**Small tethered underwater inspection vehicle with a gripper**

**Who needs it and why**
- Survey contractors, harbour operators and research groups who work from small boats.
- They look at pipelines, hulls and moorings, search in murky water by sonar, and bring up small objects.

**Targets**
- 100 vehicles a year.
- Factory cost below EUR 9,000 without the sonar; tooling for the whole product below EUR 40,000.
- At most 600 mm long, 450 mm wide and 500 mm high, with everything that projects.
- At most 20 kg in air, so that two people can lift it over the side.
- Working depth 150 m, in sea and fresh water; IP68.
- Moves ahead, sideways, up and down, and turns; 1 m/s ahead in still water.
- Floats level when unloaded, and rises by itself if power fails.
- Picks up 1.5 kg (weight in water), grips with at least 80 N at the tips and opens at least 50 mm.
- The camera's view tilts at least 40 degrees up and down.
- 1.5 hours of inspection on one charge.

**Must fit**
- Imaging sonar, supplied: about 125 x 122 x 65 mm, 1 kg, 12 to 32 V, 20 W, four M4 threads at 60 x 33 mm in its underside.
- Tether, supplied: signal pairs only, with a thimble for a shackle. It may pull 250 N straight astern.
- 14.8 V lithium-ion supply, as in our other products.

**Service**
- Charging, and changing a thruster, lamp or gripper, must not open a sealed housing.

**Maker**
- A mid-sized instrument firm with machining, sheet-metal, woodworking-type and printing equipment and a pressure pot; outside suppliers cast, forge, mould, extrude, weld, coat and make circuit boards.

The designer's answer:

**What the dive asks**

At 150 m the sea presses with 1025 x 9.81 x 150 = 1.5 MPa. The tether carries no power, so the energy travels with the vehicle: 14.8 V x 18 Ah = 266 Wh, or 177 W on average over 1.5 hours. Computer, modem, controller, camera, sonar and two 10 W lamps take about 52 W, which leaves some 125 W for thrust.

**Where the thrust comes from**

With two thrusters pointing ahead and one across, I would get twice one thruster's push in surge and only one in sway. Four level thrusters, toed in 40 degrees, give at best 4 x cos 40 = 3.1 and 4 x sin 40 = 2.6, and they also yaw. Two vertical ones do heave. That makes six, all alike except for the hand of the propeller.

Each motor gives 0.45 N m at 3,600 rpm, 170 W at the shaft. An ideal 81 mm propeller would turn that into 67 N; I count on two thirds, 45 N. A shaft seal in each thruster would be one more leak path, so the motors run flooded: coated stator, plastic bushes, water passing through vents. The 4 mm shaft turns in two bushes, and forward thrust lies on a bush flange at 45 N / 51 mm2 = 0.9 MPa. Those bushes are wear parts.

Duct and nose cone are needed 600 times a year, which pays for moulds. The duct is polycarbonate. The cone carries the motor on two arms, so it is glass-filled PBT. The propellers are 300 of each hand, which would need two more moulds, so they are printed in PA12. Their tips clear the throat by 1.5 mm.

**Two dry tubes**

One housing for everything is tempting. But the pack is 146 mm long, and behind the boards it would stretch the 280 mm tube to 426. With dome, rear cap and plugs that is 538 mm before a cable has turned, and the 1.15 kg pack would sit as high as the boards. So the battery gets its own 88.9 mm tube, and the electronics a 107.95 mm tube above it.

Both are turned from 6061 tube. Where it holds pressure, the upper one is thinnest at its seal bores, just under 4 mm, where the hoop stress is 1.5 x 108 / (2 x 3.97) = 20 MPa, against a yield of about 240. By the handbook formula it would buckle at some 18 MPa, twelve times the sea's pressure. Each end has two O-rings on a plug. An acrylic dome closes the bow. Inside it a micro servo tilts the camera by 45 degrees each way; the 17 g camera needs under 0.01 N m of the servo's rated 0.1.

The six speed controllers sit on a milled heat sink screwed to the rear flange, so their heat goes into metal that the sea cools. The boards are fixed to a bent aluminium tray that slides out with the flange.

Every outside cable ends in a screwed plug on the rear cap or the battery's cap. Each kind of M10 socket has its own number of poles, and the battery's power socket is larger, so no cable plug fits another kind's. The battery has a charge socket in its own cap. A thruster or the gripper therefore comes off with its cable, and so do the lamps, as a pair on one plug; nothing dry is opened.

**A hand without an arm**

A shoulder and an elbow would add two sealed drives, and 1.5 kg held 300 mm out already asks 4.4 N m of the shoulder. The vehicle can move in every direction that matters, so the pilot aims the jaws with the vehicle. That saves both drives and much of their cost.

A gear motor turns an M6 lead screw, which pulls a 10 mm stainless rod; two pairs of links close the jaws. At the 0.8 N m cut-out and a friction of about 0.165 the screw pulls 1,180 N. With the jaws shut, each link pair pulls 590 N back and 236 N inward, which is 9.6 N m about the jaw's pivot and 100 N at the tips, 95 mm away. Wide open the links stand better and the tips get nearly twice that, so shut is the worst case. The motor's rated 0.74 N m still gives 93 N. The thread locks itself, so no brake is needed, and a double-row angular contact bearing takes the thrust both ways. Stroke is 8.5 turns at 225 rpm, 2.3 s.

The same thread would keep hold of a load when power fails, and 1.5 kg would keep the vehicle down. So a reserve battery of 11.1 V and 0.25 Ah, taped to the tray, feeds the gripper alone and opens the jaws. To slacken a screw that pulls 1,180 N takes about 0.41 N m, well under the motor's rated torque; after that the sea at 150 m resists with 118 N on the rod, under 0.1 N m. Even at the cut-out's 3 A, 3 s of opening use only 2.5 mAh. The power board charges the reserve from the main pack, and the flight controller shows its voltage before a dive. The controller arms it at 0.3 m of depth; the pilot disarms it on deck before switching off, or the jaws would drop their load there. The vent plug is opened before the housing is, in case the cells have gassed.

**Frame, foam and trim**

A welded aluminium frame would be stiffer, but it sinks and needs jigs. I take 12.7 mm HDPE sheet: it floats, does not corrode, and a router cuts it without tooling. Threads in HDPE creep, so each of the 16 edge screws pulls on a tapped stainless plate in a pocket. At 0.6 N m a screw pulls 600 N, which is 6 MPa under the plate's 99 mm2, but 13 MPa under the screw's own head, where HDPE creeps. A large washer has to go there, or the pull that remains be worked out, before release.

The sonar and trim weights are carried by a skid that bolts on below, so the upper vehicle can be built and cabled without them. Lift comes from one moulded block of closed-cell polyurethane on top. I choose foam of 0.29 g/cm3, good for 200 m, although lighter foam would save 0.9 kg. About 5.9 litres carry 5.9 x (1.025 - 0.29) = 4.3 kg. Foam above and battery below give a righting arm that I estimate at 43 mm.

From sea to fresh water a 17-litre vehicle loses about 0.43 kg of lift. Four of the six steel weights, about 0.1 kg each in water, come off for that.

The tether pulls on a yoke at the stern, 7 mm above the level thrusters' axes, so a taut tether hardly pitches the vehicle. At 250 N the yoke sees 33 MPa beside its eye hole, and each edge screw of the rear decks carries about 100 N sideways, 1.6 MPa in the HDPE, which yields at about 25; the yoke's alloy does so at about 240.

**Building and opening it**

Thrusters, lamps, gripper and both housings are built and tested on the bench. Battery and gripper are strapped to the bottom panel. Side plates and decks close round them, the electronics housing is strapped in from above, and the skid is bolted on. Then come the plugs, and last the float with four nylon bolts. The level thrusters' screws lie under the float, so it comes off for those four. To change the pack, two jacking screws draw the battery's rear cap out until its O-rings are free.

**Check against the brief**

- Length: met, about 538 mm from tether eye to the jaws at their furthest reach.
- Width: met, 365 mm over the screw heads. Height: met, 437 mm over the float bolts.
- Mass: met on estimate, 17 kg; to be weighed.
- 150 m and IP68: to be tested in the pressure pot. Tube stresses are low and the foam is good for 200 m.
- Directions of motion: met. Speed of 1 m/s: to be tested. The pack is held to 60 A, while four thrusters at full power want 68 A, so surge thrust is at most about 120 N and not 138 N, and the rear pair, which runs in reverse to go ahead, gives less than its share.
- Level, and rising without power: to be trimmed and tested in water, unloaded. With 1.5 kg in the jaws it can rise only without the load, so the reserve battery opens them when power fails under water, at the price of the load. That asks 0.41 N m of the motor's rated 0.74, but before any vehicle is sold it must be tested at full load and depth. Should the jaws stay shut, the vehicle must be hauled up by its tether.
- Grip: not shown yet. The 93 N at rated torque with jaws shut leave out friction in pins, guides and rod seals, which may use up the margin over 80 N. It must be measured at the tips; if it falls short, the gear motor must be stronger. Opening: met, about 64 mm at the tips.
- Payload of 1.5 kg, or 14.7 N: met for lift, with about 90 N from the vertical thrusters, and for grip from a friction of 0.1 at the tips, with a drawback. Nothing controls pitch, so the full load at the jaws tips the bow down by roughly 25 degrees; whether it can be steered like that is open until tried in water.
- Camera tilt: met, 45 degrees each way.
- 1.5 hours: to be tested, against the 125 W left for thrust.
- Sonar, tether and supply: met; the skid floor has the sonar's four holes at 60 x 33 mm, and 14.8 V lies within its 12 to 32 V; the tether's 250 N is carried as worked above.
- Charging and changing units with housings closed: met, but the two lamps share a plug and come off together.
- Cost and tooling: not costed; both must be worked out against EUR 9,000 and EUR 40,000 before release. Routed sheet, printed propellers, a fixed gripper and only a few moulds serve them.

Weak spots that stay open: the motor on its two arms should rock at about 80 Hz, not far above the 60 Hz of full speed, and needs a test; if it shakes, the arms must be thicker. The flooded bushes wear, and their hours have to be measured to set a change interval. There is no sacrificial anode, so the vehicle must be rinsed after each dive. Rinsing protects nothing under water, so anodes must be added to the aluminium parts or shown to be needless.

design.py (build123d, millimetres) builds the pieces and their assembly, and ends with product, the parts list, where each made piece names the folder of its shop programs. Its other words: bodies: what moves as one, the first standing still; joins: how the copies of a body hold; joints: a tree, each at 0 in the pose drawn; holds_by: the pair that keeps a setting, or hand, or load; stops: copies that meet at the end of a range; loops: pins that close a linkage; couples: gears, screws, belts and cables; cables: drawn only; order: each copy with the way it comes from, and how far; show: about six seconds of the product at work; yearly: how many are made in a year; spec: the ratings, loads, sizes and flows of such a product; drives: what moves each axis; tools: tool points with their payload; balances: it walks, flies, swims or balances. Part 1 of 4:

FILE: design.py
"""Inspection ROV with six thrusters, a sonar skid and a gripper. The bow points to -y, port is +x."""

from math import cos, hypot, radians, sin, sqrt, tan

from build123d import *


PITCH = {2: 0.4, 2.5: 0.45, 3: 0.5, 4: 0.7, 5: 0.8, 6: 1, 10: 1.5}
CLEAR = {2.5: 2.9, 3: 3.4, 4: 4.5, 5: 5.5, 6: 6.6}
SINK = {3: 6.72, 5: 11.2}  # ISO 10642 heads
BREAK = 0.5  # lead-in chamfer
DRAFT = 1
PRINT_PLAY = 0.3  # round what is keyed or bonded into a printed piece
PRESS = 0.03  # a hole that grips a dowel is reamed so much under
SIDES = (-1, 1)
CORNERS = [(sx, sy) for sy in SIDES for sx in SIDES]
UP, DOWN = (Align.CENTER, Align.CENTER, Align.MIN), (Align.CENTER, Align.CENTER, Align.MAX)

# ---- Frame: half-inch HDPE sheet. Side and skid plates are drawn as (y, z, corner radius).
PLATE, EDGE_R = 12.7, 1.5
INSIDE, HALF_LENGTH = 167, 234
SEAM_Y, SEAM_Z, SEAM_R, HORN_Z = 133, 148, 20, 214
WAIST_Z, SHOULDER, CROWN_Z = 285, (214, 402), 414
SKID_FOOT, SKID_KNEE_Z = 142, 64
MAIN_WINDOW = [(135, 316, 10), (175, 210, 6), (128, 181, 14)]
CORNER_WINDOW = [(160, 312, 5), (203, 312, 14), (213, 285, 40), (213, 240, 5), (202, 240, 5)]
LAMP_WINDOW = [(128, 387, 4), (191, 382, 8), (193, 361, 8), (147, 365, 6)]
HAND_SLOT, HAND_SLOT_Z = (176, 22), 382
SKID_WINDOW = [(20, 133, 14), (154, 133, 10), (180, 58, 6), (130, 27, 20), (18, 27, 16), (14, 85, 60)]
SKID_CORNER_WINDOW = [(170, 140, 8), (195, 159, 16), (213, 151, 12), (213, 84, 5), (200, 84, 5)]
SWING_R, SWING = 19, 40  # a lamp mount: a pivot hole and an arc slot
LAMP_PIVOT, LOW_PIVOT, SKID_PIVOT = (182, 390), (188, 221), (188, 62)
SIDE_SPARES = [(11, 404), (52, 403), (104, 400), (66, 345), (52, 162)]
SKID_SPARES = [(7, 98), (7, 54), (48, 8), (133, 8)]
SPARE_PAD = (126, 349)
JOINT_BOLTS = [((0, 164), (0, 137)), ((135, 162), (152, 141)), ((-135, 162), (-152, 141))]
JOINER_PITCH, JOINER_W, JOINER_T = 27, 13, 3.04
DECK_TOP, DECK_X, DECK_Y, DECK_SCREWS = 336, 68, (62, 228), (96, 183)
DECK_Z = DECK_TOP - PLATE / 2
DECK_SPARES = [(78, 219), (155, 219)]
PANEL_TOP, FLOOR_TOP, BAR_Y = 176, 22, 104
BAR_END, BAR_INNER, BAR_OUTER, BAR_NOTCH = (80, 126), (122, 88, 140), (115, 137, 250), (0, 122, 150)
SPINE = (55, 62)  # half width, and where it meets the bars
PANEL_SPARES, FLOOR_SPARES = [(125, BAR_Y)], [(135, BAR_Y), (62, 108)]
NUT_SEAT, NUT_POCKET, NUT_CORNER, EDGE_HOLE = 9, (6.6, 13.4), 1.7, 20  # a nut plate in a pocket takes each edge screw
NUT = (13, 9.5, 4.76)  # tapped M5; it bears on 99 mm2, twice as much as the screw's head
NUT_FLOOR = (PLATE - NUT[1]) / 2  # on it the nut lies in line with its screw
BALLAST, BALLAST_PITCH = (80, 24, 7.94), 40
BALLAST_AT = [(-107, -116), (-107, -91), *[(-14, y) for y in (-40, -15, 10, 35)]]  # two level the vehicle; the four on the spine come off for fresh water
BALLAST_SPARES = [(-107, 91), (107, 91)]  # for other payloads
BALLAST_Z = FLOOR_TOP - PLATE - BALLAST[2]
YOKE_Y, YOKE_X, YOKE_PITCH, YOKE_HUB = 221, 94, 16, (12, 10)  # under the rear decks
YOKE_FOOT, YOKE_FOOT_Y, YOKE_ROWS, BACKING = (36, 44, 7.94), 208, (193, 208), (30, 29, 3.04)  # a foot under each deck and a backing plate on it share two rows of screws
YOKE_SCREWS, BACKING_Y = [YOKE_X + side * YOKE_PITCH / 2 for side in SIDES], sum(YOKE_ROWS) / 2
EYE_Z, EYE_COLLAR = 277, 8.5  # the tether pulls astern, level with the thrusters and between the centres of mass and buoyancy

# ---- Float
FLOAT_H, FLOAT_HALF, FLOAT_END, FLOAT_R, FLOAT_KNEE, FLOAT_EDGE = 95, 119, 218, 68, 30, 9
LEDGE_H, LEDGE_X, LEDGE_Y, LEDGE_R, COVE_R = 39, 166, (-146, 202), 4, 5
NOTCH_R, NOTCH_CORNER, ARCH_R, ARCH_EDGE = 56, 14, 67, 8
FLOAT_BOLT, FLOAT_HOLE = (97, 90), 11
FLOAT_INSERT_D, FLOAT_INSERT_FLANGE = 13, (20, 1.5)  # each bolt draws the flange of an M10 insert up against its deck
WAIST_R, WAISTS = 56.5, [(-143, -82), (-64, 64), (82, 119)]  # the tunnel narrows between the flanges and the straps
DUCT_GATE = (160, 40, 30)  # trims the thin wall there
STRAP_POCKET, HEAD_POCKET, YOKE_POCKET = (204, 16, 18), (23, 23, 3), (32, 48, 7)

# ---- Thruster: z runs toward the nose, the mounting pad faces +x
PAD, PAD_PATTERN, BOSS_D, INSERT_D, INSERT_HOLE = 53, 9.5, 8.4, 4, 6.5
VECTOR, LEVEL_AT, LIFT_Z = 40, (104, 154), 356
LIFT_X = INSIDE - PAD
DUCT_R, THROAT_R, INLET, OUTLET, LIP_Z, THROAT_Z = 48, 42, 24, -20, 22, 9
SEAT_Y, FOOT_W, FOOT_T, FOOT_Z, FOOT_SCREW_Z = 47.5, 14, 2.5, (-8, INLET + 2.5), 6  # a ledge on each foot lies on the duct's lip
CONE_R, CONE_Z, CONE_TIP, CONE_LEAN, CONE_WALL, CONE_BORE = 21, 34, 63, 8, 2.2, 34
ARM_T, ARM_ROUND, ARM_RISE, GATE = 5.2, 1.8, (11, 5), (3.5, 1.2)  # an arm's back rises so far over the cone's rim and over its foot
CONE_SCREW_R, CONE_SCREW_Z, CONE_SCREWS, CONE_FLAT = 19.6, 37.5, (135, 225), 6.4
BASE_D, BASE_Z = 40, 30.5
BASE_UNDER, BASE_TOP, BASE_WELL = (34, 27), 41, 25
CABLE_D, WIRE_HOLE = 5, 5.6
ENTRY_ANGLE, JACKET_END, CORE_D = 105, 13, 1.8  # the cable enters the base beside an arm, and its jacket ends at that radius
POT_R, POT_W, POT_SWEEP, POT_CORNER = 10.5, 8, 120, 2  # the potting well curves round the bearing tube
FLUSH_D, FLUSH_AT = 4, (9.5, 225)  # water reaches the upper bush, and drains from the cone
VENT_D, VENT_R, VENT_ANGLES = 7, 11, (60, 120)  # water runs through hub and rotor, along the winding and out under the base
STATOR_D, STATOR_BORE, STATOR_Z, TUBE_END = 28, 10, (3, 25), 2
SHAFT_D, SHAFT_L, BUSH_D, BUSH_L, BUSH_FLANGE = 4, 45, 5.5, 6, (9.5, 0.75)
BUSH_BORE = 4.07  # sized last: both bushes are reamed in line after pressing, so that the m6 shaft runs free when they are soaked
ROTOR_D, ROTOR_BORE, ROTOR_Z, RING_Z, RING_L = 35, 32, -7, -4, 29
PROP_SCREW_R, HUB_WALL, HUB_FLOOR, HUB_TOP, PROP_R, PROP_PITCH = 10, 2, 3, 14, 40.5, 72
BLADE = [(16, 20, 3.6), (26, 30, 3), (34, 32, 2.4), (42, 22, 1.8)]  # radius, chord, thickness

# ---- Sealed plugs and ports: z = 0 at the tube's end, the plug runs to -z
PLUG_L, PLUG_STEP, MOUTH, GROOVES, LOCK_Z, LOCK_THREAD = 26, 8, 0.7, (-12, -19), -4.5, 6.6
GROOVE_W = {3: 4.15, 2: 2.65}
SQUEEZE = 0.2
PORT_D, PORT_L, PORT_FLATS, PORT_HEAD, PORT_SEAL = 10, 10, 16, 6, (11, 14.6, 1.2)  # M10 x 1; the groove under each head takes a face O-ring
GLAND_NOSE, SOCKET_NOSE, CABLE_PLUG = (14, 19), (12, 14), (15, 23)  # diameter and height
TWIN_PITCH = 5.2  # both lamps' cables enter one plug
FLUTES, CONTACT, CONTACT_R = (8, 2, 0.4), (1.2, 4), 3.5  # count, width and depth on a sleeve; a pin's diameter and length, and their circle
POLES = {"Thruster": 3, "Lamp": 4, "Gripper": 5, "Sonar": 6, "Tether": 8, "Charge": 2}  # no plug fits a socket of another kind
POWER_D, POWER_PITCH, POWER_FLATS, POWER_SEAL = 16, 1.5, 22, (17, 20.6, 1.2)  # the M16 ports of the battery's cable
POWER_CABLE, POWER_CORE, POWER_GLAND, POWER_NOSE = 10.5, 4.2, (19, 22), (20, 16)  # 2 x 6 mm2 in a PUR jacket
POWER_SLEEVE, POWER_BODY, POWER_BOOT = (24, 18), (20, 42), (14, 22, 32)  # of its angled plug: diameter and length; the boot's height on the body
POWER_PINS, POWER_PIN_L = [(4.5, 4), (-4.5, 5)], 8  # place and diameter of minus and plus: it goes in one way only

# ---- Electronics housing
AXIS_Z, TUBE_Y = 348, (-152, 128)
TUBE_D, TUBE_WALL, TUBE_BORE = 107.95, 4.76, 100
TUBE_L = TUBE_Y[1] - TUBE_Y[0]
FLANGE_D, FLANGE_T, FLANGE_BORE, FLANGE_PCD = 126, 10, 80, 114
FACE_SEAL, FACE_CORD = 92, 2
DOME_R, DOME_WALL, DOME_SKIRT, DOME_RIM = 45, 4.5, 8, (104, 5)
CAP_T = RING_T = 10
PORT_R, PORT_STEP, INNER_PORT = 38, 32, 11  # a 16 mm socket spanner passes between any two heads, and a finger all round the tether's plug
CRADLE_Y, CRADLE_X, CRADLE_Z, CRADLE_SCREWS, WING_T = 73, 101, 278, (78, 94), 14
SEAT_D, SEAT_W = 106.4, 13  # cradles and straps sit in grooves of the tube
SEAT_EDGES = [TUBE_Y[0] + side * CRADLE_Y + SEAT_W / 2 for side in SIDES]
STRAP_T, STRAP_EAR, PINCH = 7, 9.5, 0.5
EAR_SEAT, EAR_SEAT_H = (88, 83, 6), 11.5  # a step in each deck: inner corner and radius; its height over the cradle sets the pinch
STRAP_FOOT = DECK_TOP - PLATE + EAR_SEAT_H + PINCH
LANE_R, LANES, LANE_W = 70, (32, 40, 48), 8  # cables run beside the tube, so many degrees from plumb

# ---- Tray, boards and camera drive
TRAY_T, TRAY_HALF, TRAY_DROP, TRAY_FRONT, TRAY_BEND = 2.28, 46.5, 2, -112, 2.5
EAR_W, EAR_H, EAR_HOLE, EAR_THREAD = 8, 17, (42.5, 10), 7
TRAY_REAR, TRAY_Z = TUBE_Y[1] - PLUG_L, AXIS_Z - TRAY_DROP
SLOT_X, SLOT_Y, TRAY_SLOT = 40, (-70, -20, 30), (14, 8)
STANDOFF_D, STANDOFF_L, BOARD_T = 4.2, 8, 1.6
BOARD_Z, MODEM_Z = TRAY_Z - TRAY_T + STANDOFF_L, TRAY_Z - STANDOFF_L  # the modem hangs under the tray
COMPUTER, CONTROLLER, MODEM, POWER_BOARD = (56, 85), (56, 65), (56, 44), (64, 62)
BOARDS = [(-71, (49, 58)), (-75, (46, 34)), (59, (56, 54))]  # the middle of each hole pattern along y, and its size
OVERHANG = (COMPUTER[1] - CONTROLLER[1]) / 2
JACK_FACE, JACK_X, ETHERNET, USB = 54.5, (-18, 1, 19), (16, 21, 13.5), (14, 17, 16)  # the computer's sockets open astern, onto a bare stretch of tray
ETHERNET_PLUG, USB_PLUG = (12, 15, 9), (15, 22, 8)
ESC, ESC_PLUG, ESC_X, ESC_Y = (17, 32, 5), (9, 6, 3), 19, (50, 84)
HEAT_SINK, HEAT_SINK_DROP, SINK_FOOT, SINK_SCREW = (56, 70, 7.5), 32, (48.5, 6), (11, -43)
HEAT_SINK_Z = AXIS_Z - HEAT_SINK_DROP
LEAK_PROBE, LEAK_Z = (12, 3, 6), AXIS_Z - 45  # at the bottom of the tube, where water gathers
LEAK_Y = TRAY_REAR - SINK_FOOT[1] - LEAK_PROBE[1] / 2
POWER_SOCKETS = {"starboard lamp": (-16, 25), "sonar": (-12, 15), "gripper": (12, 15), "port lamp": (16, 25), "supply": (27, -6),
                 "leak": (-27, 4), "modem": (-19, -26), "5 V": (2, -26), "signals": (-9, -26), "Ethernet": (-14, 8), "reserve": (20, -22)}
BUS, BUS_BASE, BUS_X, BUS_Y, BUS_PITCH, WAYS, WAY_PITCH = (10, 76, 12), 8, 11, -10, 66, 7, 9
FUSE_BLOCK_W, FUSE, FUSE_X, TERMINAL_X = 20, (11, 4, 8), -3, 7
SENSOR, SENSOR_Y = (16, 24, 10), 46
RESERVE, RESERVE_AT = (21, 32, 16), (23, 3)  # opens the jaws when power fails; it lies on the bare stretch of the tray
TILT_Y = TUBE_Y[0] - FLANGE_T - DOME_SKIRT
BULKHEAD_D, BULKHEAD_T = 97.4, 8
SERVO, SERVO_NOSE, SERVO_X, SERVO_TAB, SERVO_PITCH, SPLINE = (23, 23, 12), 6, 13, (5, 2), 28, (4.8, 4)
FORK_X, FORK_T, FORK_FRONT, PIVOT_D, TILT_BUSH, HORN = 14.5, 3, 14, 3, (4.5, 4), (8, 6.6, 2.5)
CAMERA, CAMERA_PITCH, CAMERA_Y, TILT = 32, 28, 19, 45

# ---- Battery housing
BATTERY_Z, BATTERY_Y, BATTERY_D, BATTERY_BORE = 227, (-80, 130), 88.9, 81
BATTERY_L = BATTERY_Y[1] - BATTERY_Y[0]
BATTERY_LOCKS = (192, 348)  # a straight driver reaches them through the side plates' windows, under the rear ducts
LID_D, LID_T, LID_WELL, LID_PORT_R, PACK = 88, 6, (60, 22), 21, (74, 146)
CUP_D, CUP_NECK, CUP_LIP, CUP_H, CUP_WALL = 95, 66, (76, 6), 36, 10  # the rear cap is a cup: a hand grips its neck, and the leads' slack lies in it
JACK_R, JACK_L = 43.4, 20  # two screws bear on the tube's end, and draw the cap out until both O-rings are free
PACK_PLUG, PACK_PLUG_AT, SWITCH_PLUG = (10, 21, 16), 10, (8, 14, 10)
PAD_SQUEEZE = 2.5  # each cap squeezes its foam pad from 8.5 to 6
SADDLE_Y, SADDLE_X, SADDLE_SCREW, SADDLE_FOOT, SADDLE_THREAD = (-20, 100), 62, 56, 42, 14

# ---- Lamp: z runs forward from the body's face, +x toward the side plate
LAMP_X, LAMP_Y, LAMP_Z = 144, -215, LAMP_PIVOT[1]
BEZEL_D, BEZEL_T, BEZEL_BORE, BEZEL_PCD = 41, 4, 25, 34
LAMP_D, LAMP_L, LAMP_FLANGE, LAMP_FLAT, LAMP_BOSS, LAMP_GLAND = 30, 48, 6, 14, (23, 5), (14, 13)
LAMP_BLEND, LAMP_SEAM = 1, (-38, 0.8, 0.4)  # behind the flange; the groove round the tail: place, width, depth
WINDOW, WINDOW_SEAT, GASKET_T = (28, 5), 3, 0.5
LAMP_SEAL, LAMP_GROOVE, LAMP_LEDGE, LAMP_WELL = (23, 1.5), 2, (21.2, 4.5), (19.5, 14)
LED_D, LED_T, LED_PARTS, WIRE_SLOT, WIRE_R = 19, 1.6, (7.5, 2), (4, 4), 8.3
GLASS_GAP, LED_GAP, REFLECTOR_THROAT, REFLECTOR_PILOT = 0.2, 1, 10, 2.5  # the reflector hangs on its ledge, clear of glass and board
BRACKET_H, BRACKET_Z, BRACKET_SCREWS = 14, (-LAMP_FLANGE - 1, -LAMP_L), (-23.5, -41.5)
BRACKET_T, BRACKET_BORE, BRACKET_THREAD = INSIDE - LAMP_X - LAMP_FLAT, (6, 4), 6
BRACKET_TAPS = [LAMP_Y + LAMP_PIVOT[0] + r for r in (0, SWING_R)]
WAVE_WASHER = (4.3, 9, 0.5)  # pressed flat; keeps the lamp clamped as the side plate creeps

# ---- Gripper: z runs forward from the floor of the collar's slot, the jaws swing in the xz plane
GRIP_AT, GRIP_YAW = (61, -160, 200), 16
COLLAR_D, COLLAR_Z, COLLAR_WELL, SLOT = 44, (-16, 15), (21, 2), 12.9
GRIP_D, GRIP_BORE, GRIP_L = 38.1, 33, 177  # length
JAW_T, JAW_PIVOT, JAW_PIN, ROD_PIN, PIN_D, PIVOT_L = 12.7, (15, 8), (10, 36), 11, 5, 24
JAW = [(8, 1, 6.9), (22, 1, 6.9), (22, 16, 20), (29.5, 46, 60), (21, 82, 60), (-3, 109, 1.5), (-9, 106, 1.5), (0, 91, 4), (0, 79, 1),
       (5, 75, 2.5), (2, 70, 1), (6, 65, 2.5), (3, 60, 1), (7, 55, 2.5), (3.5, 48, 2), (3.5, 33, 4), (8, 22, 10)]
JAW_HOLES = [(21, 30, 4.5), (18.5, 52, 8), (16, 65, 7), (12, 77, 5.5)]
LINK_POCKET, FINGER_RELIEF = (16, 15, 43), (11, 88)  # x, and z from and to
SPOT_FACE, PIN_NOTCH, GREASE_Z = 9.525, 9, 3.5
POST_GAP, LINER = 13.3, (18, 1, 16)  # a slide strip on each post takes the lead screw's torque from the rod's head
GUIDE_GAP = 11.1  # a gauge holds the strips so far apart while the epoxy behind them cures
LINK_T, LINK_W, TONGUE, PIN_HEAD, PIN_GRIP = 1.9, 10, 4.7, (8, 1.5), 12.8
LINK_SPACER = (5.1, 10, 2)  # each jaw has a link on both faces, one pair inside the other, so that nothing twists the rod; spacers fill the free layer
LINK_L = hypot(JAW_PIN[0], JAW_PIN[1] - ROD_PIN)
ROD_D, STROKE, ROD_HEAD, ROD_FLATS, ROD_THREAD, ROD_SEALS = 10, 8.5, (18, 6), 11, 20, (-14, -21)
ROD_BUSH, ROD_BORE = (12, 10), 10.2  # the rod runs in two polymer bushes and touches no aluminium
ROD_NOSE, ROD_RAMP = 8.8, 20  # the tongue passes inside the seals, and a cone opens them onto the track
POST_D, POST_L, POST_SCREWS = 26, 25, (4.5, 12.5)
PLUG_END = COLLAR_Z[0] - PLUG_L
POST_END, HEAD_Z = PLUG_END - POST_L, PLUG_END - STROKE
THRUST, LEAD_D, LEAD_L, LEAD_HUB = (8, 22, 11), 6, 29, (11, 10)  # double-row bearing 30/8
MOUNT_D, MOUNT_SLEEVE, MOUNT_ROOM, MOUNT_WALL, KEY_HOLE = 30.8, 18, (19, 13), 3, 5
MOTOR, MOTOR_PILOT, MOTOR_PCD, MOTOR_SHAFT = (25, 55), 8, 14, (4, 15)
MOTOR_Z = POST_END - THRUST[2] - MOUNT_ROOM[1] - MOUNT_WALL
CLAMP_X, CLAMP_Z, CLAMP_HOLES = 36, -58, (60, 22)
GRIP_STOCK_BORE, GRIP_CAP_D, GRIP_THREAD = 31.75, 37.6, 7
CLAMP_H = GRIP_AT[2] - PANEL_TOP

# ---- Sonar: y runs from its back
SONAR_Y, SONAR, SONAR_R, SONAR_BAND = -59, (120, 60), 24, (59, 77)
SONAR_NECK, SONAR_SHOULDER, SONAR_L, RECEIVER, SONAR_BEZEL = 84, 103, 123, (118, 26), 3.5
SONAR_HORN, HORN_FLANK, HORN_ROOT = 116, (31, 101), 47  # the transmitter's tip, a point of its flank, and its half width at the neck
SONAR_SEAM = 0.8  # between case and nose
SONAR_SCREWS = [(sx * 30, y) for sx in SIDES for y in (-15, -48)]


# ---- Sketch helpers
def outline(corners, plane=Plane.XY):
    """A polygon through (x, y) or (x, y, corner radius)."""
    with BuildSketch() as sketch:
        with BuildLine():
            Polyline([c[:2] for c in corners], close=True)
        make_face()
        for corner in corners:
            if len(corner) > 2 and corner[2]:
                fillet(sketch.vertices().sort_by_distance((*corner[:2], 0))[0], corner[2])
    face = sketch.sketch.face()
    return plane * Sketch([face if face.normal_at().Z > 0 else -face])


def section(points):
    """Half the section of a turned piece, as (radius, z)."""
    return outline(points, Plane.XZ)


def flipped(corners):
    return [(-x, *rest) for x, *rest in reversed(corners)]


def both(points):
    return [(side * x, y) for x, y in points for side in SIDES]


def four(points):
    return [(sx * x, sy * y) for x, y in points for sx, sy in CORNERS]


def polar(radius, count, start=0, centre=(0, 0)):
    turns = [radians(start + 360 * k / count) for k in range(count)]
    return [(centre[0] + radius * cos(t), centre[1] + radius * sin(t)) for t in turns]


def grid(size):
    return four([(size[0] / 2, size[1] / 2)])


def radial(radius, z, angles=(0, 180)):
    """Planes on a cylinder that look outward."""
    return [Plane((radius * cos(radians(a)), radius * sin(radians(a)), z), (0, 0, 1), (cos(radians(a)), sin(radians(a)), 0)) for a in angles]


def tapped(d, depth, pitch=None):
    """A blind tapped hole below z = 0: the thread, and two pitches of tap drill."""
    pitch = pitch or PITCH[d]
    core, end = (d - pitch) / 2, -depth - 2 * pitch
    with BuildPart() as hole:
        revolve(section([(0, 0), (d / 2, 0), (d / 2, -depth), (core, -depth), (core, end), (0, end)]), Axis.Z)
    return hole.part


def gland(bore, cord):
    """Radius of the floor of an O-ring groove on a plug."""
    return bore / 2 - cord * (1 - SQUEEZE)


def plug(bore, cord, z=0):
    """The outside of a plug with two O-ring grooves, from its shoulder inward."""
    r, points = bore / 2 - 0.05, []
    for top in GROOVES:
        points += [(r, top), (gland(bore, cord), top), (gland(bore, cord), top - GROOVE_W[cord]), (r, top - GROOVE_W[cord])]
    points = [(r + MOUTH, 0), (r + MOUTH, -PLUG_STEP), (r, -PLUG_STEP - MOUTH), *points, (r, 1.4 - PLUG_L), (r - BREAK, -PLUG_L)]
    return [(radius, z + at) for radius, at in points]


def socket(bore, stock_bore):
    """The inside of a tube's end, from its face inward: H8 seal bore behind a 20 degree lead-in."""
    r, mouth = bore / 2, bore / 2 + MOUTH
    return [(mouth + BREAK, 0), (mouth, -BREAK), (mouth, -PLUG_STEP - BREAK), (r, -PLUG_STEP - BREAK - 2), (r, -PLUG_L - 1), (stock_bore / 2, -PLUG_L - 2)]


def swing_slots(*pivots):
    with BuildSketch() as sketch:
        for pivot in pivots:
            SlotArc(CenterArc(pivot, SWING_R, 0, -SWING), CLEAR[4])
        mirror(about=Plane.YZ)
    return sketch.sketch


def pocket_lobes(places):
    """The centres of the two lobes in which each nut's seat runs out, so that it is flat from end to end."""
    return [(x - (NUT_SEAT + NUT_CORNER) * (1 if x > 0 else -1), y + side * NUT_POCKET[1] / 2) for x, y in places for side in SIDES]


def nut_pockets(places):
    """The floors of pockets, each for a nut plate that a screw through the side plate draws outward."""
    with BuildSketch(Plane.XY.offset(NUT_FLOOR)) as sketch:
        for x, y in places:
            with Locations(Location((x, y, 0), 0 if x > 0 else 180)):
                with Locations((-NUT_SEAT - NUT_POCKET[0] / 2, 0)):
                    RectangleRounded(*NUT_POCKET, NUT_CORNER)
                with Locations((-NUT_SEAT - NUT_CORNER, 0)):
                    SlotCenterToCenter(NUT_POCKET[1], 2 * NUT_CORNER, rotation=90)
    return sketch.sketch


def edge_holes(places):
    return [Plane((x, y, PLATE / 2), (0, 1, 0), (1 if x > 0 else -1, 0, 0)) for x, y in places]


def rims(part):
    """The edges of a plate's two faces."""
    return part.faces().filter_by(Plane.XY).edges()


# ---- Frame
SIDE_WINDOWS = [MAIN_WINDOW + flipped(MAIN_WINDOW), CORNER_WINDOW, flipped(CORNER_WINDOW), LAMP_WINDOW, flipped(LAMP_WINDOW)]
SKID_WINDOWS = [SKID_WINDOW, flipped(SKID_WINDOW), SKID_CORNER_WINDOW, flipped(SKID_CORNER_WINDOW)]
SIDE_SCREWS = both([(y, DECK_Z) for y in DECK_SCREWS] + [(BAR_Y, PANEL_TOP - PLATE / 2)])
SKID_SCREWS = both([(BAR_Y, FLOOR_TOP - PLATE / 2)])
LIFT_SCREWS = polar(PAD_PATTERN, 4, 0, (0, LIFT_Z))
LEVEL_SCREWS = polar(PAD_PATTERN, 4, VECTOR, LEVEL_AT)
DECK_EDGES, BAR_EDGES = [(INSIDE, y) for y in DECK_SCREWS], four([(INSIDE, BAR_Y)])
GRIP = Plane(GRIP_AT, (cos(radians(GRIP_YAW)), -sin(radians(GRIP_YAW)), 0), (-sin(radians(GRIP_YAW)), -cos(radians(GRIP_YAW)), 0))
CLAMP_BOLTS = [tuple(GRIP.from_local_coords((x, 0, CLAMP_Z + z)))[:2] for x, z in grid(CLAMP_HOLES)]
SADDLE_BOLTS = both([(SADDLE_FOOT, y) for y in SADDLE_Y])
SONAR_BOLTS = [(x, SONAR_Y + y) for x, y in SONAR_SCREWS]
BALLAST_BOLTS = [(x + side * BALLAST_PITCH / 2, y) for x, y in BALLAST_AT + BALLAST_SPARES for side in SIDES]
YOKE_BOLTS = [(x, y) for y in YOKE_ROWS for x in YOKE_SCREWS]
SIDE_HOLES = {
    CLEAR[5]: SIDE_SCREWS + [upper for upper, _ in JOINT_BOLTS],
    CLEAR[4]: both([LAMP_PIVOT, LOW_PIVOT]),
    CLEAR[3]: LIFT_SCREWS + both(SIDE_SPARES + polar(PAD_PATTERN, 4, 0, SPARE_PAD)),
}
SKID_HOLES = {CLEAR[5]: SKID_SCREWS + [lower for _, lower in JOINT_BOLTS], CLEAR[4]: both([SKID_PIVOT]), CLEAR[3]: both(SKID_SPARES)}
DECK_HOLES = {CLEAR[5]: [(x, CRADLE_Y) for x in CRADLE_SCREWS] + YOKE_BOLTS, CLEAR[3]: LEVEL_SCREWS + DECK_SPARES}
PANEL_HOLES = {CLEAR[4]: CLAMP_BOLTS + SADDLE_BOLTS + four(PANEL_SPARES)}
FLOOR_HOLES = {CLEAR[4]: SONAR_BOLTS + four(FLOOR_SPARES), CLEAR[5]: BALLAST_BOLTS}


def side_outline():
    with BuildSketch() as sketch:
        with BuildLine():
            edge = Polyline((0, SEAM_Z), (SEAM_Y, SEAM_Z), (HALF_LENGTH, HORN_Z), (HALF_LENGTH, WAIST_Z))
            TangentArc(edge @ 1, SHOULDER, tangent=(0, 1))
            mirror(about=Plane.YZ)
            ThreePointArc(SHOULDER, (0, CROWN_Z), (-SHOULDER[0], SHOULDER[1]))
        make_face()
        for corner, radius in (((SEAM_Y, SEAM_Z), SEAM_R), ((HALF_LENGTH, HORN_Z), 12), (SHOULDER, 16)):
            fillet([sketch.vertices().sort_by_distance((*at, 0))[0] for at in both([corner])], radius)
    return sketch.sketch


def make_side_plate():
    with BuildPart() as plate:
        extrude(side_outline(), PLATE, dir=(0, 0, 1))
        with BuildSketch():
            for window in SIDE_WINDOWS:
                add(outline(window))
            with Locations((0, HAND_SLOT_Z)):
                RectangleRounded(*HAND_SLOT, 9)
        extrude(amount=PLATE, mode=Mode.SUBTRACT)
        fillet(rims(plate), EDGE_R)
        extrude(swing_slots(LAMP_PIVOT, LOW_PIVOT), PLATE, both=True, mode=Mode.SUBTRACT)
        for d, places in SIDE_HOLES.items():
            with Locations(places):
                Hole(d / 2)
    return plate.part


def make_skid_plate():
    half = [(SKID_FOOT, 0, 20), (HALF_LENGTH, SKID_KNEE_Z, 14), (HALF_LENGTH, HORN_Z, 8), (SEAM_Y, SEAM_Z, SEAM_R)]
    with BuildPart() as plate:
        extrude(outline(half + flipped(half)), PLATE)
        for window in SKID_WINDOWS:
            extrude(outline(window), PLATE, mode=Mode.SUBTRACT)
        fillet(rims(plate), EDGE_R)
        extrude(swing_slots(SKID_PIVOT), PLATE, both=True, mode=Mode.SUBTRACT)
        for d, places in SKID_HOLES.items():
            with Locations(places):
                Hole(d / 2)
    return plate.part


def ear_seat():
    """The floor of the step onto which an ear of a housing strap is drawn down."""
    x, y, radius = EAR_SEAT
    with BuildSketch(Plane.XY.offset(EAR_SEAT_H)) as sketch:
        with Locations((x, y)):
            RectangleRounded(x - DECK_X + radius, y - DECK_Y[0] + radius, radius, align=Align.MAX)
    return sketch.sketch


def make_deck():
    """For the port stern and the starboard bow."""
    with BuildPart() as deck:
        extrude(outline([(DECK_X, DECK_Y[0], 4), (INSIDE, DECK_Y[0], 2), (INSIDE, DECK_Y[1], 2), (DECK_X, DECK_Y[1], 14)]), PLATE)
        fillet(rims(deck), EDGE_R)
        extrude(nut_pockets(DECK_EDGES), PLATE, mode=Mode.SUBTRACT)
        extrude(ear_seat(), PLATE, mode=Mode.SUBTRACT)
        for d, places in DECK_HOLES.items():
            with Locations(places):
                Hole(d / 2)
        with Locations(FLOAT_BOLT):
            Hole(FLOAT_INSERT_D / 2)
        with Locations(edge_holes(DECK_EDGES)):
            Hole(CLEAR[5] / 2, EDGE_HOLE)
    return deck.part


def make_opposite_deck():
    with BuildPart() as deck:
        add(mirror(make_deck(), about=Plane.YZ, mode=Mode.PRIVATE))
    return deck.part


def cross_plate(holes):
    """Two cross bars and the spine between them."""
    quarter = [(*SPINE, 25), BAR_INNER, (INSIDE, BAR_END[0], 2), (INSIDE, BAR_END[1], 2), BAR_OUTER]
    half = [(x, -y, r) for x, y, r in reversed(quarter)] + quarter + [BAR_NOTCH]
    with BuildPart() as plate:
        extrude(outline(half + [(-x, -y, r) for x, y, r in half]), PLATE)
        fillet(rims(plate), EDGE_R)
        extrude(nut_pockets(BAR_EDGES), PLATE, mode=Mode.SUBTRACT)
        for d, places in holes.items():
            with Locations(places):
                Hole(d / 2)
        with Locations(edge_holes(BAR_EDGES)):
            Hole(CLEAR[5] / 2, EDGE_HOLE)
    return plate.part


def make_bottom_panel():
    return cross_plate(PANEL_HOLES)


def make_skid_floor():
    return cross_plate(FLOOR_HOLES)


def make_frame_nut():
    with BuildPart() as nut:
        with BuildSketch():
            RectangleRounded(*NUT[:2], 0.8)
        extrude(amount=NUT[2])
        Hole(5 / 2)  # M5
    return nut.part


def make_joining_plate():
    with BuildPart() as plate:
        with BuildSketch():
            SlotCenterToCenter(JOINER_PITCH, JOINER_W)
            with GridLocations(JOINER_PITCH, 0, 2, 1):
                Circle(CLEAR[5] / 2, mode=Mode.SUBTRACT)
        extrude(amount=JOINER_T)
    return plate.part


def make_ballast():
    with BuildPart() as weight:
        with BuildSketch():
            RectangleRounded(*BALLAST[:2], 6)
        extrude(amount=BALLAST[2])
        with GridLocations(BALLAST_PITCH, 0, 2, 1):
            Hole(5 / 2)  # M5
    return weight.part


def arch(radius):
    """The float's tunnel for the electronics housing."""
    arch_z = AXIS_Z - DECK_TOP
    with BuildSketch(Plane.XZ) as sketch:
        with BuildLine():
            jamb = Line((radius + arch_z * tan(radians(DRAFT)), 0), (radius, arch_z))
            TangentArc(jamb @ 1, (-radius, arch_z), tangent=jamb % 1)
            Polyline((-radius, arch_z), (-(jamb @ 0).X, 0), jamb @ 0)
        make_face()
    return sketch.sketch


def tunnel():
    with BuildPart() as room:
        extrude(arch(ARCH_R), HALF_LENGTH, both=True)
        with BuildSketch():
            for front, rear in WAISTS:
                with Locations((0, (front + rear) / 2)):
                    Rectangle(2 * INSIDE, rear - front - 2 * FLOAT_H * tan(radians(DRAFT)))
        extrude(amount=FLOAT_H, taper=-DRAFT, mode=Mode.SUBTRACT)
        extrude(arch(WAIST_R), FLOAT_END, both=True)
    return room.part


def float_pockets():
    with BuildPart() as pockets:
        for size, places in ((DUCT_GATE, [(0, 0)]), (STRAP_POCKET, [(0, -CRADLE_Y), (0, CRADLE_Y)]), (HEAD_POCKET, four([LEVEL_AT])), (YOKE_POCKET, both([(YOKE_X, YOKE_FOOT_Y)]))):
            with BuildSketch():
                with Locations(places):
                    RectangleRounded(*size[:2], 4)
            extrude(amount=size[2], taper=DRAFT)
    return pockets.part


def coves():
    """The blends between the ledges and the float's walls; they run out at the ends of each ledge."""
    wall, gap = FLOAT_HALF - LEDGE_H * tan(radians(DRAFT)), NOTCH_R + NOTCH_CORNER
    top = (wall - 2 * COVE_R * tan(radians(DRAFT)), LEDGE_H + 2 * COVE_R)
    corners = [(wall - 2, LEDGE_H - 2), (wall + 2 * COVE_R, LEDGE_H - 2), (wall + 2 * COVE_R, LEDGE_H), (wall, LEDGE_H, COVE_R), top, (wall - 2, top[1])]
    with BuildPart() as blends:
        for front, rear in ((LEDGE_Y[0] + LEDGE_R + 1, -gap), (gap, LEDGE_Y[1] - 3 * LEDGE_R)):
            extrude(outline(corners, Plane.XZ.offset(-rear)), rear - front)
        mirror(about=Plane.YZ)
    return blends.part


def float_moulding():
    """Rigid foam; z = 0 is the deck."""
    lean, centre = tan(radians(DRAFT)), (FLOAT_END - FLOAT_R, FLOAT_KNEE)
    crease = (centre[0] + sqrt(FLOAT_R**2 - (FLOAT_H - FLOAT_KNEE) ** 2), FLOAT_H)
    with BuildSketch(Plane.YZ) as profile:
        with BuildLine():
            wall = Line((FLOAT_END + FLOAT_KNEE * lean, 0), (FLOAT_END, FLOAT_KNEE))
            TangentArc(wall @ 1, crease, tangent=wall % 1)
            mirror(about=Plane.YZ)
            Line(crease, (-crease[0], FLOAT_H))
            Line(wall @ 0, (-(wall @ 0).X, 0))
        make_face()
        fillet(profile.vertices().group_by(Axis.Y)[-1], 20)
    with BuildSketch() as plan:
        Rectangle(2 * FLOAT_HALF, 2 * HALF_LENGTH)
        with Locations(both([(LIFT_X, 0)])):
            Circle(NOTCH_R, mode=Mode.SUBTRACT)
        fillet([v for v in plan.vertices() if abs(v.X) > LIFT_X + 1 and abs(v.Y) < 2 * NOTCH_R], NOTCH_CORNER)
    with BuildPart() as ledges:
        with BuildSketch():
            with Locations((0, sum(LEDGE_Y) / 2)):
                RectangleRounded(2 * LEDGE_X, LEDGE_Y[1] - LEDGE_Y[0], 3 * LEDGE_R)
            Rectangle(2 * (FLOAT_HALF - NOTCH_CORNER - 3), 2 * HALF_LENGTH, mode=Mode.SUBTRACT)
            Rectangle(2 * INSIDE, 2 * NOTCH_R + 2, mode=Mode.SUBTRACT)
        extrude(amount=LEDGE_H, taper=DRAFT)
        fillet(ledges.edges().group_by(Axis.Z)[-1], LEDGE_R)
    with BuildPart() as foam:
        extrude(plan.sketch, FLOAT_H + 5, taper=DRAFT)
        extrude(profile.sketch, INSIDE, both=True, mode=Mode.INTERSECT)
        skin = [face for face in foam.faces() if abs(face.normal_at().X) < 0.001 and face.bounding_box().size.X > FLOAT_HALF and face.center().Z > 1]
        fillet([edge for face in skin for edge in face.edges() if abs(edge.center().X) > 1], FLOAT_EDGE)
        add(tunnel(), mode=Mode.SUBTRACT)
        fillet([edge for edge in foam.edges(Select.LAST) if abs(edge.center().Y) > crease[0] and edge.center().Z > 1 and abs(edge.center().X) < ARCH_R + 1], ARCH_EDGE)
        add(ledges.part)
        add(coves())
        add(float_pockets(), mode=Mode.SUBTRACT)
    return foam.part


def make_float():
    with BuildPart() as foam:
        add(float_moulding())
        with Locations(four([FLOAT_BOLT])):
            Hole(FLOAT_HOLE / 2)
    return foam.part


def from_edge(x, y, way=1):
    """Two holes into the edge of a plate, at +x and -x, that look along y."""
    return [Plane((side * x, y, PLATE / 2), (1, 0, 0), (0, way, 0)) for side in SIDES]


CRADLE_TOP = DECK_TOP - PLATE - AXIS_Z
CRADLE_TAPS = [plane for x in CRADLE_SCREWS for plane in from_edge(x, CRADLE_TOP)]
SADDLE_TAPS = from_edge(SADDLE_SCREW, 0) + from_edge(SADDLE_FOOT, PANEL_TOP - BATTERY_Z, -1)


def cradle_blank():
    """Hangs under two decks; the origin is on the tube's axis."""
    top, low = CRADLE_TOP, CRADLE_Z - AXIS_Z
    half = [(44, low, 20), (70, top - WING_T - 8, 10), (76, top - WING_T, 6), (CRADLE_X, top - WING_T, 3), (CRADLE_X, top, 1)]
    with BuildPart() as cradle:
        with BuildSketch():
            add(outline(half + flipped(half)))
            Circle(SEAT_D / 2, mode=Mode.SUBTRACT)
        extrude(amount=PLATE)
    return cradle.part


def cable_lanes():
    """Each has a mouth, through which a cable is laid in with its plug on."""
    with BuildSketch() as sketch:
        SlotArc(CenterArc((0, 0), LANE_R, LANES[0] - 90, LANES[-1] - LANES[0]), LANE_W)
        with PolarLocations(LANE_R + 1.5 * LANE_W, 1, LANES[1] - 90):
            SlotCenterToCenter(3 * LANE_W - 2, LANE_W)
        mirror(about=Plane.YZ)
    return sketch.sketch


def make_cradle():
    with BuildPart() as cradle:
        add(cradle_blank())
        extrude(cable_lanes(), PLATE, both=True, mode=Mode.SUBTRACT)
        with Locations(CRADLE_TAPS):
            Hole(5 / 2, WING_T + 4)  # M5
    return cradle.part


YOKE_TOP = DECK_TOP - PLATE - YOKE_FOOT[2] - EYE_Z
YOKE_TAPS = [plane for x in YOKE_SCREWS for plane in from_edge(x, YOKE_TOP)]


def yoke_outline():
    """The origin is the eye's centre."""
    (x, y), (inner, outer), under = YOKE_HUB, [YOKE_X + side * YOKE_FOOT[0] / 2 for side in SIDES], YOKE_TOP - WING_T
    half = [(x, -y, 10), (inner + 6, under, 6), (outer, under, 3), (outer, YOKE_TOP, 2), (inner, YOKE_TOP, 6), (x + 5, y, 10)]
    return outline(half + flipped(half))


def make_tether_yoke():
    with BuildPart() as yoke:
        extrude(yoke_outline(), PLATE)
        Hole(CLEAR[6] / 2)
        with Locations(YOKE_TAPS):
            Hole(5 / 2, WING_T + 1)  # M5
    return yoke.part


FOOT_TAPS = [(x - YOKE_X, y - YOKE_FOOT_Y) for x, y in YOKE_BOLTS]
FOOT_SINKS = [(x - YOKE_X, YOKE_Y - YOKE_FOOT_Y) for x in YOKE_SCREWS]


def foot_outline():
    with BuildSketch() as sketch:
        RectangleRounded(*YOKE_FOOT[:2], 4)
    return sketch.sketch


def make_yoke_foot():
    """Screwed to the yoke metal on metal; it spreads the tether's pull over the deck's underside."""
    with BuildPart() as foot:
        extrude(foot_outline(), YOKE_FOOT[2])
        with Locations(FOOT_TAPS):
            Hole(5 / 2)  # M5
        with Locations([(*p, YOKE_FOOT[2]) for p in FOOT_SINKS]):
            CounterSinkHole(CLEAR[5] / 2, SINK[5] / 2, counter_sink_angle=90)
    return foot.part


def make_backing_plate():
    with BuildPart() as plate:
        with BuildSketch():
            RectangleRounded(*BACKING[:2], 4)
            with GridLocations(YOKE_PITCH, YOKE_ROWS[1] - YOKE_ROWS[0], 2, 2):
                Circle(CLEAR[5] / 2, mode=Mode.SUBTRACT)
        extrude(amount=BACKING[2])
    return plate.part


def strap(d, foot, screw_x, screw):
    """An arch over a tube of diameter d, whose ears end at y = foot."""
    r, end = d / 2, screw_x + 1.5 * screw
    with BuildPart() as bow:
        with BuildSketch() as sketch:
            Circle(r + STRAP_T)
            with Locations((0, foot + STRAP_EAR / 2)):
                Rectangle(2 * end, STRAP_EAR)
            with Locations((0, foot - r)):
                Rectangle(2 * end, 2 * r, mode=Mode.SUBTRACT)
            fillet([v for v in sketch.vertices() if abs(v.Y - foot - STRAP_EAR) < 0.01], 2.5)
            Circle(r, mode=Mode.SUBTRACT)
            with Locations((0, -r / 2)):
                Rectangle(d, r, mode=Mode.SUBTRACT)
        extrude(amount=PLATE)
        with Locations(from_edge(screw_x, foot + STRAP_EAR)):
            Hole(CLEAR[screw] / 2, STRAP_EAR)
    return bow.part


def make_housing_strap():
    return strap(SEAT_D, STRAP_FOOT - AXIS_Z, CRADLE_SCREWS[0], 5)


def make_battery_strap():
    return strap(BATTERY_D, PINCH, SADDLE_SCREW, 4)


def make_gripper_strap():
    return strap(GRIP_D, PINCH, CLAMP_HOLES[0] / 2, 4)


def make_battery_saddle():
    low = PANEL_TOP - BATTERY_Z
    half = [(SPINE[0] - 3, low, 3), (SADDLE_X, -18, 10), (SADDLE_X, 0, 1)]
    with BuildPart() as saddle:
        with BuildSketch():
            add(outline(half + flipped(half)))
            Circle(BATTERY_D / 2, mode=Mode.SUBTRACT)
        extrude(amount=PLATE)
        with Locations(SADDLE_TAPS):
            add(tapped(4, SADDLE_THREAD), mode=Mode.SUBTRACT)
    return saddle.part


def make_gripper_saddle():
    half = [(CLAMP_X, -CLAMP_H, 2), (CLAMP_X, 0, 1)]
    with BuildPart() as saddle:
        with BuildSketch():
            add(outline(half + flipped(half)))
            Circle(GRIP_D / 2, mode=Mode.SUBTRACT)
        extrude(amount=PLATE)
        with Locations(from_edge(CLAMP_HOLES[0] / 2, 0)):
            Hole(4 / 2, CLAMP_H)  # M4, from both ends
    return saddle.part


# ---- Thruster
PAD_BOSSES = [Plane((PAD, y, z), (0, 1, 0), (1, 0, 0)) for y, z in polar(PAD_PATTERN, 4)]
FOOT_SEATS = radial(SEAT_Y, FOOT_SCREW_Z, (90, 270))
CONE_SEATS = radial(CONE_SCREW_R, CONE_SCREW_Z, CONE_SCREWS)
CABLE_ENTRY = radial(JACKET_END, BASE_Z, (ENTRY_ANGLE,))[0]
FLUSH_HOLE = polar(FLUSH_AT[0], 1, FLUSH_AT[1])
VENTS = [place for angle in VENT_ANGLES for place in polar(VENT_R, 2, angle)]


def on_seat(z):
    """A point of the face on which a foot of the nose cone lies; it leans by the draft."""
    return SEAT_Y + (FOOT_SCREW_Z - z) * tan(radians(DRAFT)), z


def duct_section():
    exit_r = THROAT_R + (THROAT_Z - OUTLET) * tan(radians(DRAFT))
    with BuildSketch(Plane.XZ) as sketch:
        with BuildLine():
            wall = Polyline((DUCT_R, LIP_Z), (exit_r + 2, OUTLET), (exit_r, OUTLET), (THROAT_R, THROAT_Z))
            bell = TangentArc(wall @ 1, (DUCT_R - 3, INLET - 0.8), tangent=(tan(radians(DRAFT)), 1))
            ThreePointArc(bell @ 1, (DUCT_R - 1.6, INLET), (DUCT_R, LIP_Z))
        make_face()
    return sketch.sketch


def make_duct():
    with BuildPart() as duct:
        with Locations(PAD_BOSSES):
            Cone(BOSS_D / 2 + 0.4, BOSS_D / 2, PAD - THROAT_R + 2, align=DOWN)
        with BuildSketch(Plane.YZ.offset(PAD - 1)):
            Rectangle(2 * PAD_PATTERN, 2)
            Rectangle(2, 2 * PAD_PATTERN)
        extrude(amount=THROAT_R - PAD, taper=-DRAFT)
        for seat in FOOT_SEATS:
            with BuildSketch(seat.offset(0.5)):
                RectangleRounded(2 * (FOOT_SCREW_Z - FOOT_Z[0]), FOOT_W, 2)
            extrude(amount=THROAT_R - SEAT_Y, taper=-DRAFT)
        Cylinder(THROAT_R + 2, 4 * INLET, mode=Mode.SUBTRACT)
        revolve(duct_section(), Axis.Z)
        for side in SIDES:
            flat = [(side * y, z) for y, z in (on_seat(OUTLET), on_seat(INLET + 1), (PAD, INLET + 1), (PAD, OUTLET))]
            extrude(outline(flat, Plane.YZ), FOOT_W / 2 + 1, both=True, mode=Mode.SUBTRACT)
        with Locations((-DUCT_R, 0, LIP_Z)):
            Box(0.8, *GATE, align=DOWN)  # what is left of the gate
        with Locations(PAD_BOSSES):
            Hole(INSERT_D / 2, INSERT_HOLE)
        with Locations(FOOT_SEATS):
            Hole(INSERT_D / 2, 8)
    return duct.part


def ogive(r, tip):
    with BuildSketch(Plane.XZ) as sketch:
        with BuildLine():
            flank = TangentArc((r, CONE_Z), (0.8, tip), tangent=(-tan(radians(CONE_LEAN)), 1))  # the gate is cut off at the tip
            Polyline(flank @ 1, (0, tip), (0, CONE_Z), (r, CONE_Z))
        make_face()
    return sketch.sketch


ARM_UNDER = [(CONE_R + 1, CONE_Z), (SEAT_Y - 4, FOOT_Z[1] - FOOT_T), on_seat(FOOT_Z[1] - FOOT_T), on_seat(FOOT_Z[0])]
CONE_HOLES = CONE_SEATS + [seat.offset(FOOT_T) for seat in FOOT_SEATS]

def cone_moulding():
    """The cone, its two arms, and the feet that lie on the duct."""
    top = FOOT_Z[1] + 0.5
    arm = [(CONE_R - 4, CONE_Z), *ARM_UNDER[:3], (SEAT_Y, FOOT_Z[1]), (SEAT_Y - 3, FOOT_Z[1] + ARM_RISE[1], 3), (CONE_R - 4, CONE_Z + ARM_RISE[0])]
    foot = [*ARM_UNDER[1:], (on_seat(FOOT_Z[0])[0] + FOOT_T, FOOT_Z[0]), (on_seat(top)[0] + FOOT_T, top, 2), (SEAT_Y - 3.9, top)]
    with BuildPart() as cone:
        for shape, width in ((arm, ARM_T), (foot, FOOT_W)):
            with BuildPart() as limb:
                extrude(outline(shape, Plane.YZ), width, both=True)
                lean = (CONE_TIP - FOOT_Z[0]) * tan(radians(DRAFT))
                extrude(outline([(width / 2 + lean / 2, FOOT_Z[0]), (width / 2 - lean / 2, CONE_TIP), (lean / 2 - width / 2, CONE_TIP), (-width / 2 - lean / 2, FOOT_Z[0])], Plane.XZ), PAD, both=True, mode=Mode.INTERSECT)
                if shape is arm:
                    ridge = [face for face in limb.faces() if face.normal_at().Z > 0.1]
                    fillet([edge for face in ridge for edge in face.edges() if abs(edge.center().X) > 1], ARM_ROUND)
        mirror(about=Plane.XZ)
        revolve(ogive(CONE_R, CONE_TIP), Axis.Z)
        for seat in CONE_SEATS:
            with BuildSketch(seat * Rot(0, DRAFT, 0)):
                Rectangle(3 * CONE_FLAT, CONE_FLAT)
            extrude(amount=CONE_WALL, taper=-45, mode=Mode.SUBTRACT)
        with BuildPart(mode=Mode.SUBTRACT):
            revolve(ogive(CONE_R - CONE_WALL, CONE_TIP - CONE_WALL - 0.5), Axis.Z)
            with Locations((0, 0, CONE_Z)):
                Cone(CONE_BORE / 2 + 0.1, CONE_BORE / 2 - 0.2, CONE_TIP - CONE_Z, align=UP, mode=Mode.INTERSECT)
    return cone.part


def make_nose_cone():
    with BuildPart() as cone:
        add(cone_moulding())
        with Locations([plane.offset(1) for plane in CONE_HOLES]):
            Hole(CLEAR[3] / 2, 5)
    return cone.part


BASE_TAIL = [(STATOR_BORE / 2 - 0.03 - BREAK, TUBE_END), (STATOR_BORE / 2 - 0.03, TUBE_END + BREAK), (STATOR_BORE / 2 - 0.03, STATOR_Z[1]), (6, STATOR_Z[1]), (6, BASE_UNDER[1]),
             (BASE_UNDER[0] / 2, BASE_UNDER[1]), (BASE_D / 2, BASE_Z), (BASE_D / 2, CONE_Z)]
BASE_NOSE = [(CONE_BORE / 2 - 0.05 - BREAK, BASE_TOP), (CONE_BORE / 2 - 0.05, BASE_TOP - BREAK), (CONE_BORE / 2 - 0.05, CONE_Z), (BASE_D / 2, CONE_Z)]
BASE_INSIDE = [(BASE_WELL / 2, BASE_TOP), (BASE_WELL / 2, CONE_Z), (BUSH_D / 2, CONE_Z), (BUSH_D / 2, TUBE_END)]


def potting_well():
    """A curved window for the three splices, and the channel into which the cable is laid."""
    with BuildSketch() as sketch:
        SlotArc(CenterArc((0, 0), POT_R, ENTRY_ANGLE, -POT_SWEEP), POT_W)
        with PolarLocations(POT_R + POT_W, 1, ENTRY_ANGLE):
            Rectangle(2 * POT_W, POT_W)
        mouth = sketch.vertices().sort_by_distance((*polar(POT_R + POT_W / 2, 1, ENTRY_ANGLE - 15)[0], 0))[0]
        fillet(mouth, POT_CORNER)
    return sketch.sketch


def make_stator_base():
    with BuildPart() as base:
        revolve(section(BASE_TAIL + BASE_NOSE[-2::-1] + BASE_INSIDE), Axis.Z)
        extrude(potting_well(), BASE_TOP, dir=(0, 0, 1), mode=Mode.SUBTRACT)
        with Locations(FLUSH_HOLE):
            Hole(FLUSH_D / 2)
        with Locations(radial(CONE_BORE / 2, CONE_SCREW_Z, CONE_SCREWS)):
            Hole(3 / 2, 6)  # M3
    return base.part


def make_potting():
    """Poured from the nose, in a silicone jig: it bonds to the jacket, buries the splices and runs down onto the winding's coat. The cores' own room is left out"""
    rim_r, end_r = BASE_D / 2, STATOR_D / 2 - 1.5
    with BuildPart() as resin:
        revolve(section([(0, CONE_Z), (rim_r, CONE_Z), (rim_r, BASE_UNDER[1]), (end_r, BASE_UNDER[1]), (end_r, STATOR_Z[1]), (0, STATOR_Z[1])]), Axis.Z)
        extrude(potting_well(), CONE_Z, dir=(0, 0, 1), mode=Mode.INTERSECT)
        with Locations(CABLE_ENTRY):
            Cylinder(CABLE_D / 2, rim_r, align=UP, mode=Mode.SUBTRACT)
    return resin.part


ROTOR_FACE = TUBE_END - BUSH_FLANGE[1] - 0.15
ROTOR_BASE = [(4.5, ROTOR_FACE), (4.5, RING_Z + 3), (ROTOR_BORE / 2 - 0.03 - BREAK, RING_Z + 3), (ROTOR_BORE / 2 - 0.03, RING_Z + 3 - BREAK), (ROTOR_BORE / 2 - 0.03, RING_Z),
              (ROTOR_D / 2, RING_Z), (ROTOR_D / 2, ROTOR_Z)]


def make_rotor_base():
    with BuildPart() as base:
        revolve(section([(0, ROTOR_FACE), *ROTOR_BASE, (0, ROTOR_Z)]), Axis.Z)
        Hole((SHAFT_D - PRESS) / 2)
        with Locations(polar(PROP_SCREW_R, 2)):
            Hole(3 / 2)  # M3
        with Locations(VENTS):
            Hole(VENT_D / 2)
    return base.part


def propeller(hand):
    """Three blades of constant pitch on a hub that slips over the rotor."""
    bore, low = ROTOR_D / 2 + 0.2, ROTOR_Z - HUB_FLOOR
    with BuildPart() as blade:
        for r, chord, thick in BLADE:
            with BuildSketch(Plane.YZ.offset(r)):
                with Locations((0, (HUB_TOP + low) / 2)):
                    Ellipse(chord / 2, thick / 2, rotation=hand * Vector(6.283 * r, PROP_PITCH).get_angle(Vector(1, 0)))
        loft()
        Cylinder(PROP_R, 4 * HUB_TOP, mode=Mode.INTERSECT)
    with BuildPart() as prop:
        revolve(section([(0, low), (bore + HUB_WALL, low, 3), (bore + HUB_WALL, HUB_TOP), (0, HUB_TOP)]), Axis.Z)
        with PolarLocations(0, 3):
            add(blade.part)
        with Locations((0, 0, ROTOR_Z)):
            Cylinder(bore, 2 * HUB_TOP, align=UP, mode=Mode.SUBTRACT)
        with Locations(polar(PROP_SCREW_R, 2)):
            Hole(CLEAR[3] / 2)
        with Locations([(*p, ROTOR_Z) for p in VENTS]):
            Hole(VENT_D / 2, HUB_FLOOR)
    return prop.part


def make_right_propeller():
    return propeller(1)


def make_left_propeller():
    return propeller(-1)


def make_stator():
    """Nine wound teeth, coated."""
    with BuildPart() as stator:
        with BuildSketch(Plane.XY.offset(STATOR_Z[0] + 2)):
            Circle(STATOR_D / 2)
            with PolarLocations(STATOR_D / 2, 9):
                Rectangle(4, 1.6, mode=Mode.SUBTRACT)
        extrude(amount=STATOR_Z[1] - STATOR_Z[0] - 4)
        with Locations((0, 0, STATOR_Z[0])):
            Cylinder(STATOR_D / 2 - 1.5, STATOR_Z[1] - STATOR_Z[0], align=UP)
        Hole(STATOR_BORE / 2)
    return stator.part


def make_magnet_ring():
    with BuildPart() as ring:
        with BuildSketch():
            Circle(ROTOR_D / 2)
            Circle(ROTOR_BORE / 2, mode=Mode.SUBTRACT)
        extrude(amount=RING_L)
        with BuildSketch(Plane.XY.offset(STATOR_Z[0] + 2 - RING_Z)):
            with PolarLocations(STATOR_D / 2 + 1.4, 12):
                Rectangle(2, 6)
        extrude(amount=STATOR_Z[1] - STATOR_Z[0] - 4)
    return ring.part


def bush(bore, d, length, flange):
    with BuildPart() as sleeve:
        revolve(section([(bore / 2, flange[1]), (flange[0] / 2, flange[1]), (flange[0] / 2, 0), (d / 2, 0), (d / 2, -length), (bore / 2, -length)]), Axis.Z)
    return sleeve.part


def make_shaft_collar():
    with BuildPart() as collar:
        Cylinder(4, 5)
        Hole(SHAFT_D / 2 + 0.01)
        with Locations(radial(4, 0, (0,))):
            Hole(2.5 / 2, 4)
    return collar.part


# ---- Housings
def tube(d, stock_bore, bore, length, seats=(), angles=(0, 180)):
    """A pressure tube from z = 0 to -length."""
    end = [(d / 2, -BREAK), (d / 2 - BREAK, 0), *socket(bore, stock_bore)]
    with BuildPart() as pipe:
        revolve(section(end + [(r, -length - z) for r, z in reversed(end)]), Axis.Z)
        with Locations(radial(d / 2, LOCK_Z, angles) + radial(d / 2, -length - LOCK_Z, angles)):
            Hole(CLEAR[3] / 2, 6)
        for edge in seats:
            with Locations((0, 0, edge - SEAT_W)):
                add(ring(SEAT_D, 2 * d, SEAT_W), mode=Mode.SUBTRACT)
    return pipe.part


def make_electronics_tube():
    return tube(TUBE_D, TUBE_D - 2 * TUBE_WALL, TUBE_BORE, TUBE_L, SEAT_EDGES)


def make_battery_tube():
    return tube(BATTERY_D, BATTERY_D - 2 * TUBE_WALL, BATTERY_BORE, BATTERY_L, angles=BATTERY_LOCKS)


def rim(d, top, low=0):
    """The outside of a disc, with both edges broken."""
    return [(d / 2 - BREAK, top), (d / 2, top - BREAK), (d / 2, low + BREAK), (d / 2 - BREAK, low)]


def locks(bore, z=0, angles=(0, 180)):
    return radial(bore / 2 - 0.05 + MOUTH, z + LOCK_Z, angles)


FLANGE_BOLTS = polar(FLANGE_PCD / 2, 6, 30)
FLANGE_TAPS = both([EAR_HOLE, SINK_SCREW])
# What is unscrewed stands on the outer ring, the tether's socket alone at its top; the battery's cable, depth sensor and vent are inside it.
CAP_PORTS = [polar(PORT_R, 1, 270 + k * PORT_STEP)[0] for k in range(-4, 5)] + [(0, PORT_R), (INNER_PORT, INNER_PORT), (-INNER_PORT, INNER_PORT)]
CAP_POWER_PORT, LID_POWER_PORT = (0, -INNER_PORT), (LID_PORT_R, 0)
LID_PORTS, JACK_SCREWS = polar(LID_PORT_R, 6)[2:5], polar(JACK_R, 2)  # across from the power socket, to leave a finger's room round its plug


def make_sealing_flange():
    with BuildPart() as flange:
        revolve(section([(FLANGE_BORE / 2, FLANGE_T), *rim(FLANGE_D, FLANGE_T), *plug(TUBE_BORE, 3), (FLANGE_BORE / 2, -PLUG_L)]), Axis.Z)
        with BuildSketch(Plane.XY.offset(FLANGE_T)):
            Circle(FACE_SEAL / 2 + GROOVE_W[FACE_CORD])
            Circle(FACE_SEAL / 2, mode=Mode.SUBTRACT)
        extrude(amount=-FACE_CORD * (1 - SQUEEZE), mode=Mode.SUBTRACT)
        with Locations([(*p, FLANGE_T) for p in FLANGE_BOLTS]):
            Hole(3 / 2, FLANGE_T)  # M3
        with Locations(locks(TUBE_BORE)):
            add(tapped(3, LOCK_THREAD), mode=Mode.SUBTRACT)
        with Locations([Plane((*p, -PLUG_L), z_dir=(0, 0, -1)) for p in FLANGE_TAPS]):
            add(tapped(3, EAR_THREAD), mode=Mode.SUBTRACT)
    return flange.part


RING_INSIDE = [(DOME_RIM[0] / 2 + 0.2, 0), (DOME_RIM[0] / 2 + 0.2, DOME_RIM[1]), (DOME_R + 0.5, DOME_RIM[1]), (DOME_R + 0.5, RING_T)]


def make_dome_ring():
    with BuildPart() as ring:
        revolve(section(rim(FLANGE_D, RING_T) + RING_INSIDE), Axis.Z)
        with Locations(FLANGE_BOLTS):
            Hole(CLEAR[3] / 2)
    return ring.part


def make_rear_cap():
    with BuildPart() as cap:
        revolve(section([(0, CAP_T), *rim(FLANGE_D, CAP_T), (0, 0)]), Axis.Z)
        for d, places in ((CLEAR[3], FLANGE_BOLTS), (PORT_D, CAP_PORTS), (POWER_D, [CAP_POWER_PORT])):
            with Locations(places):
                Hole(d / 2)
    return cap.part
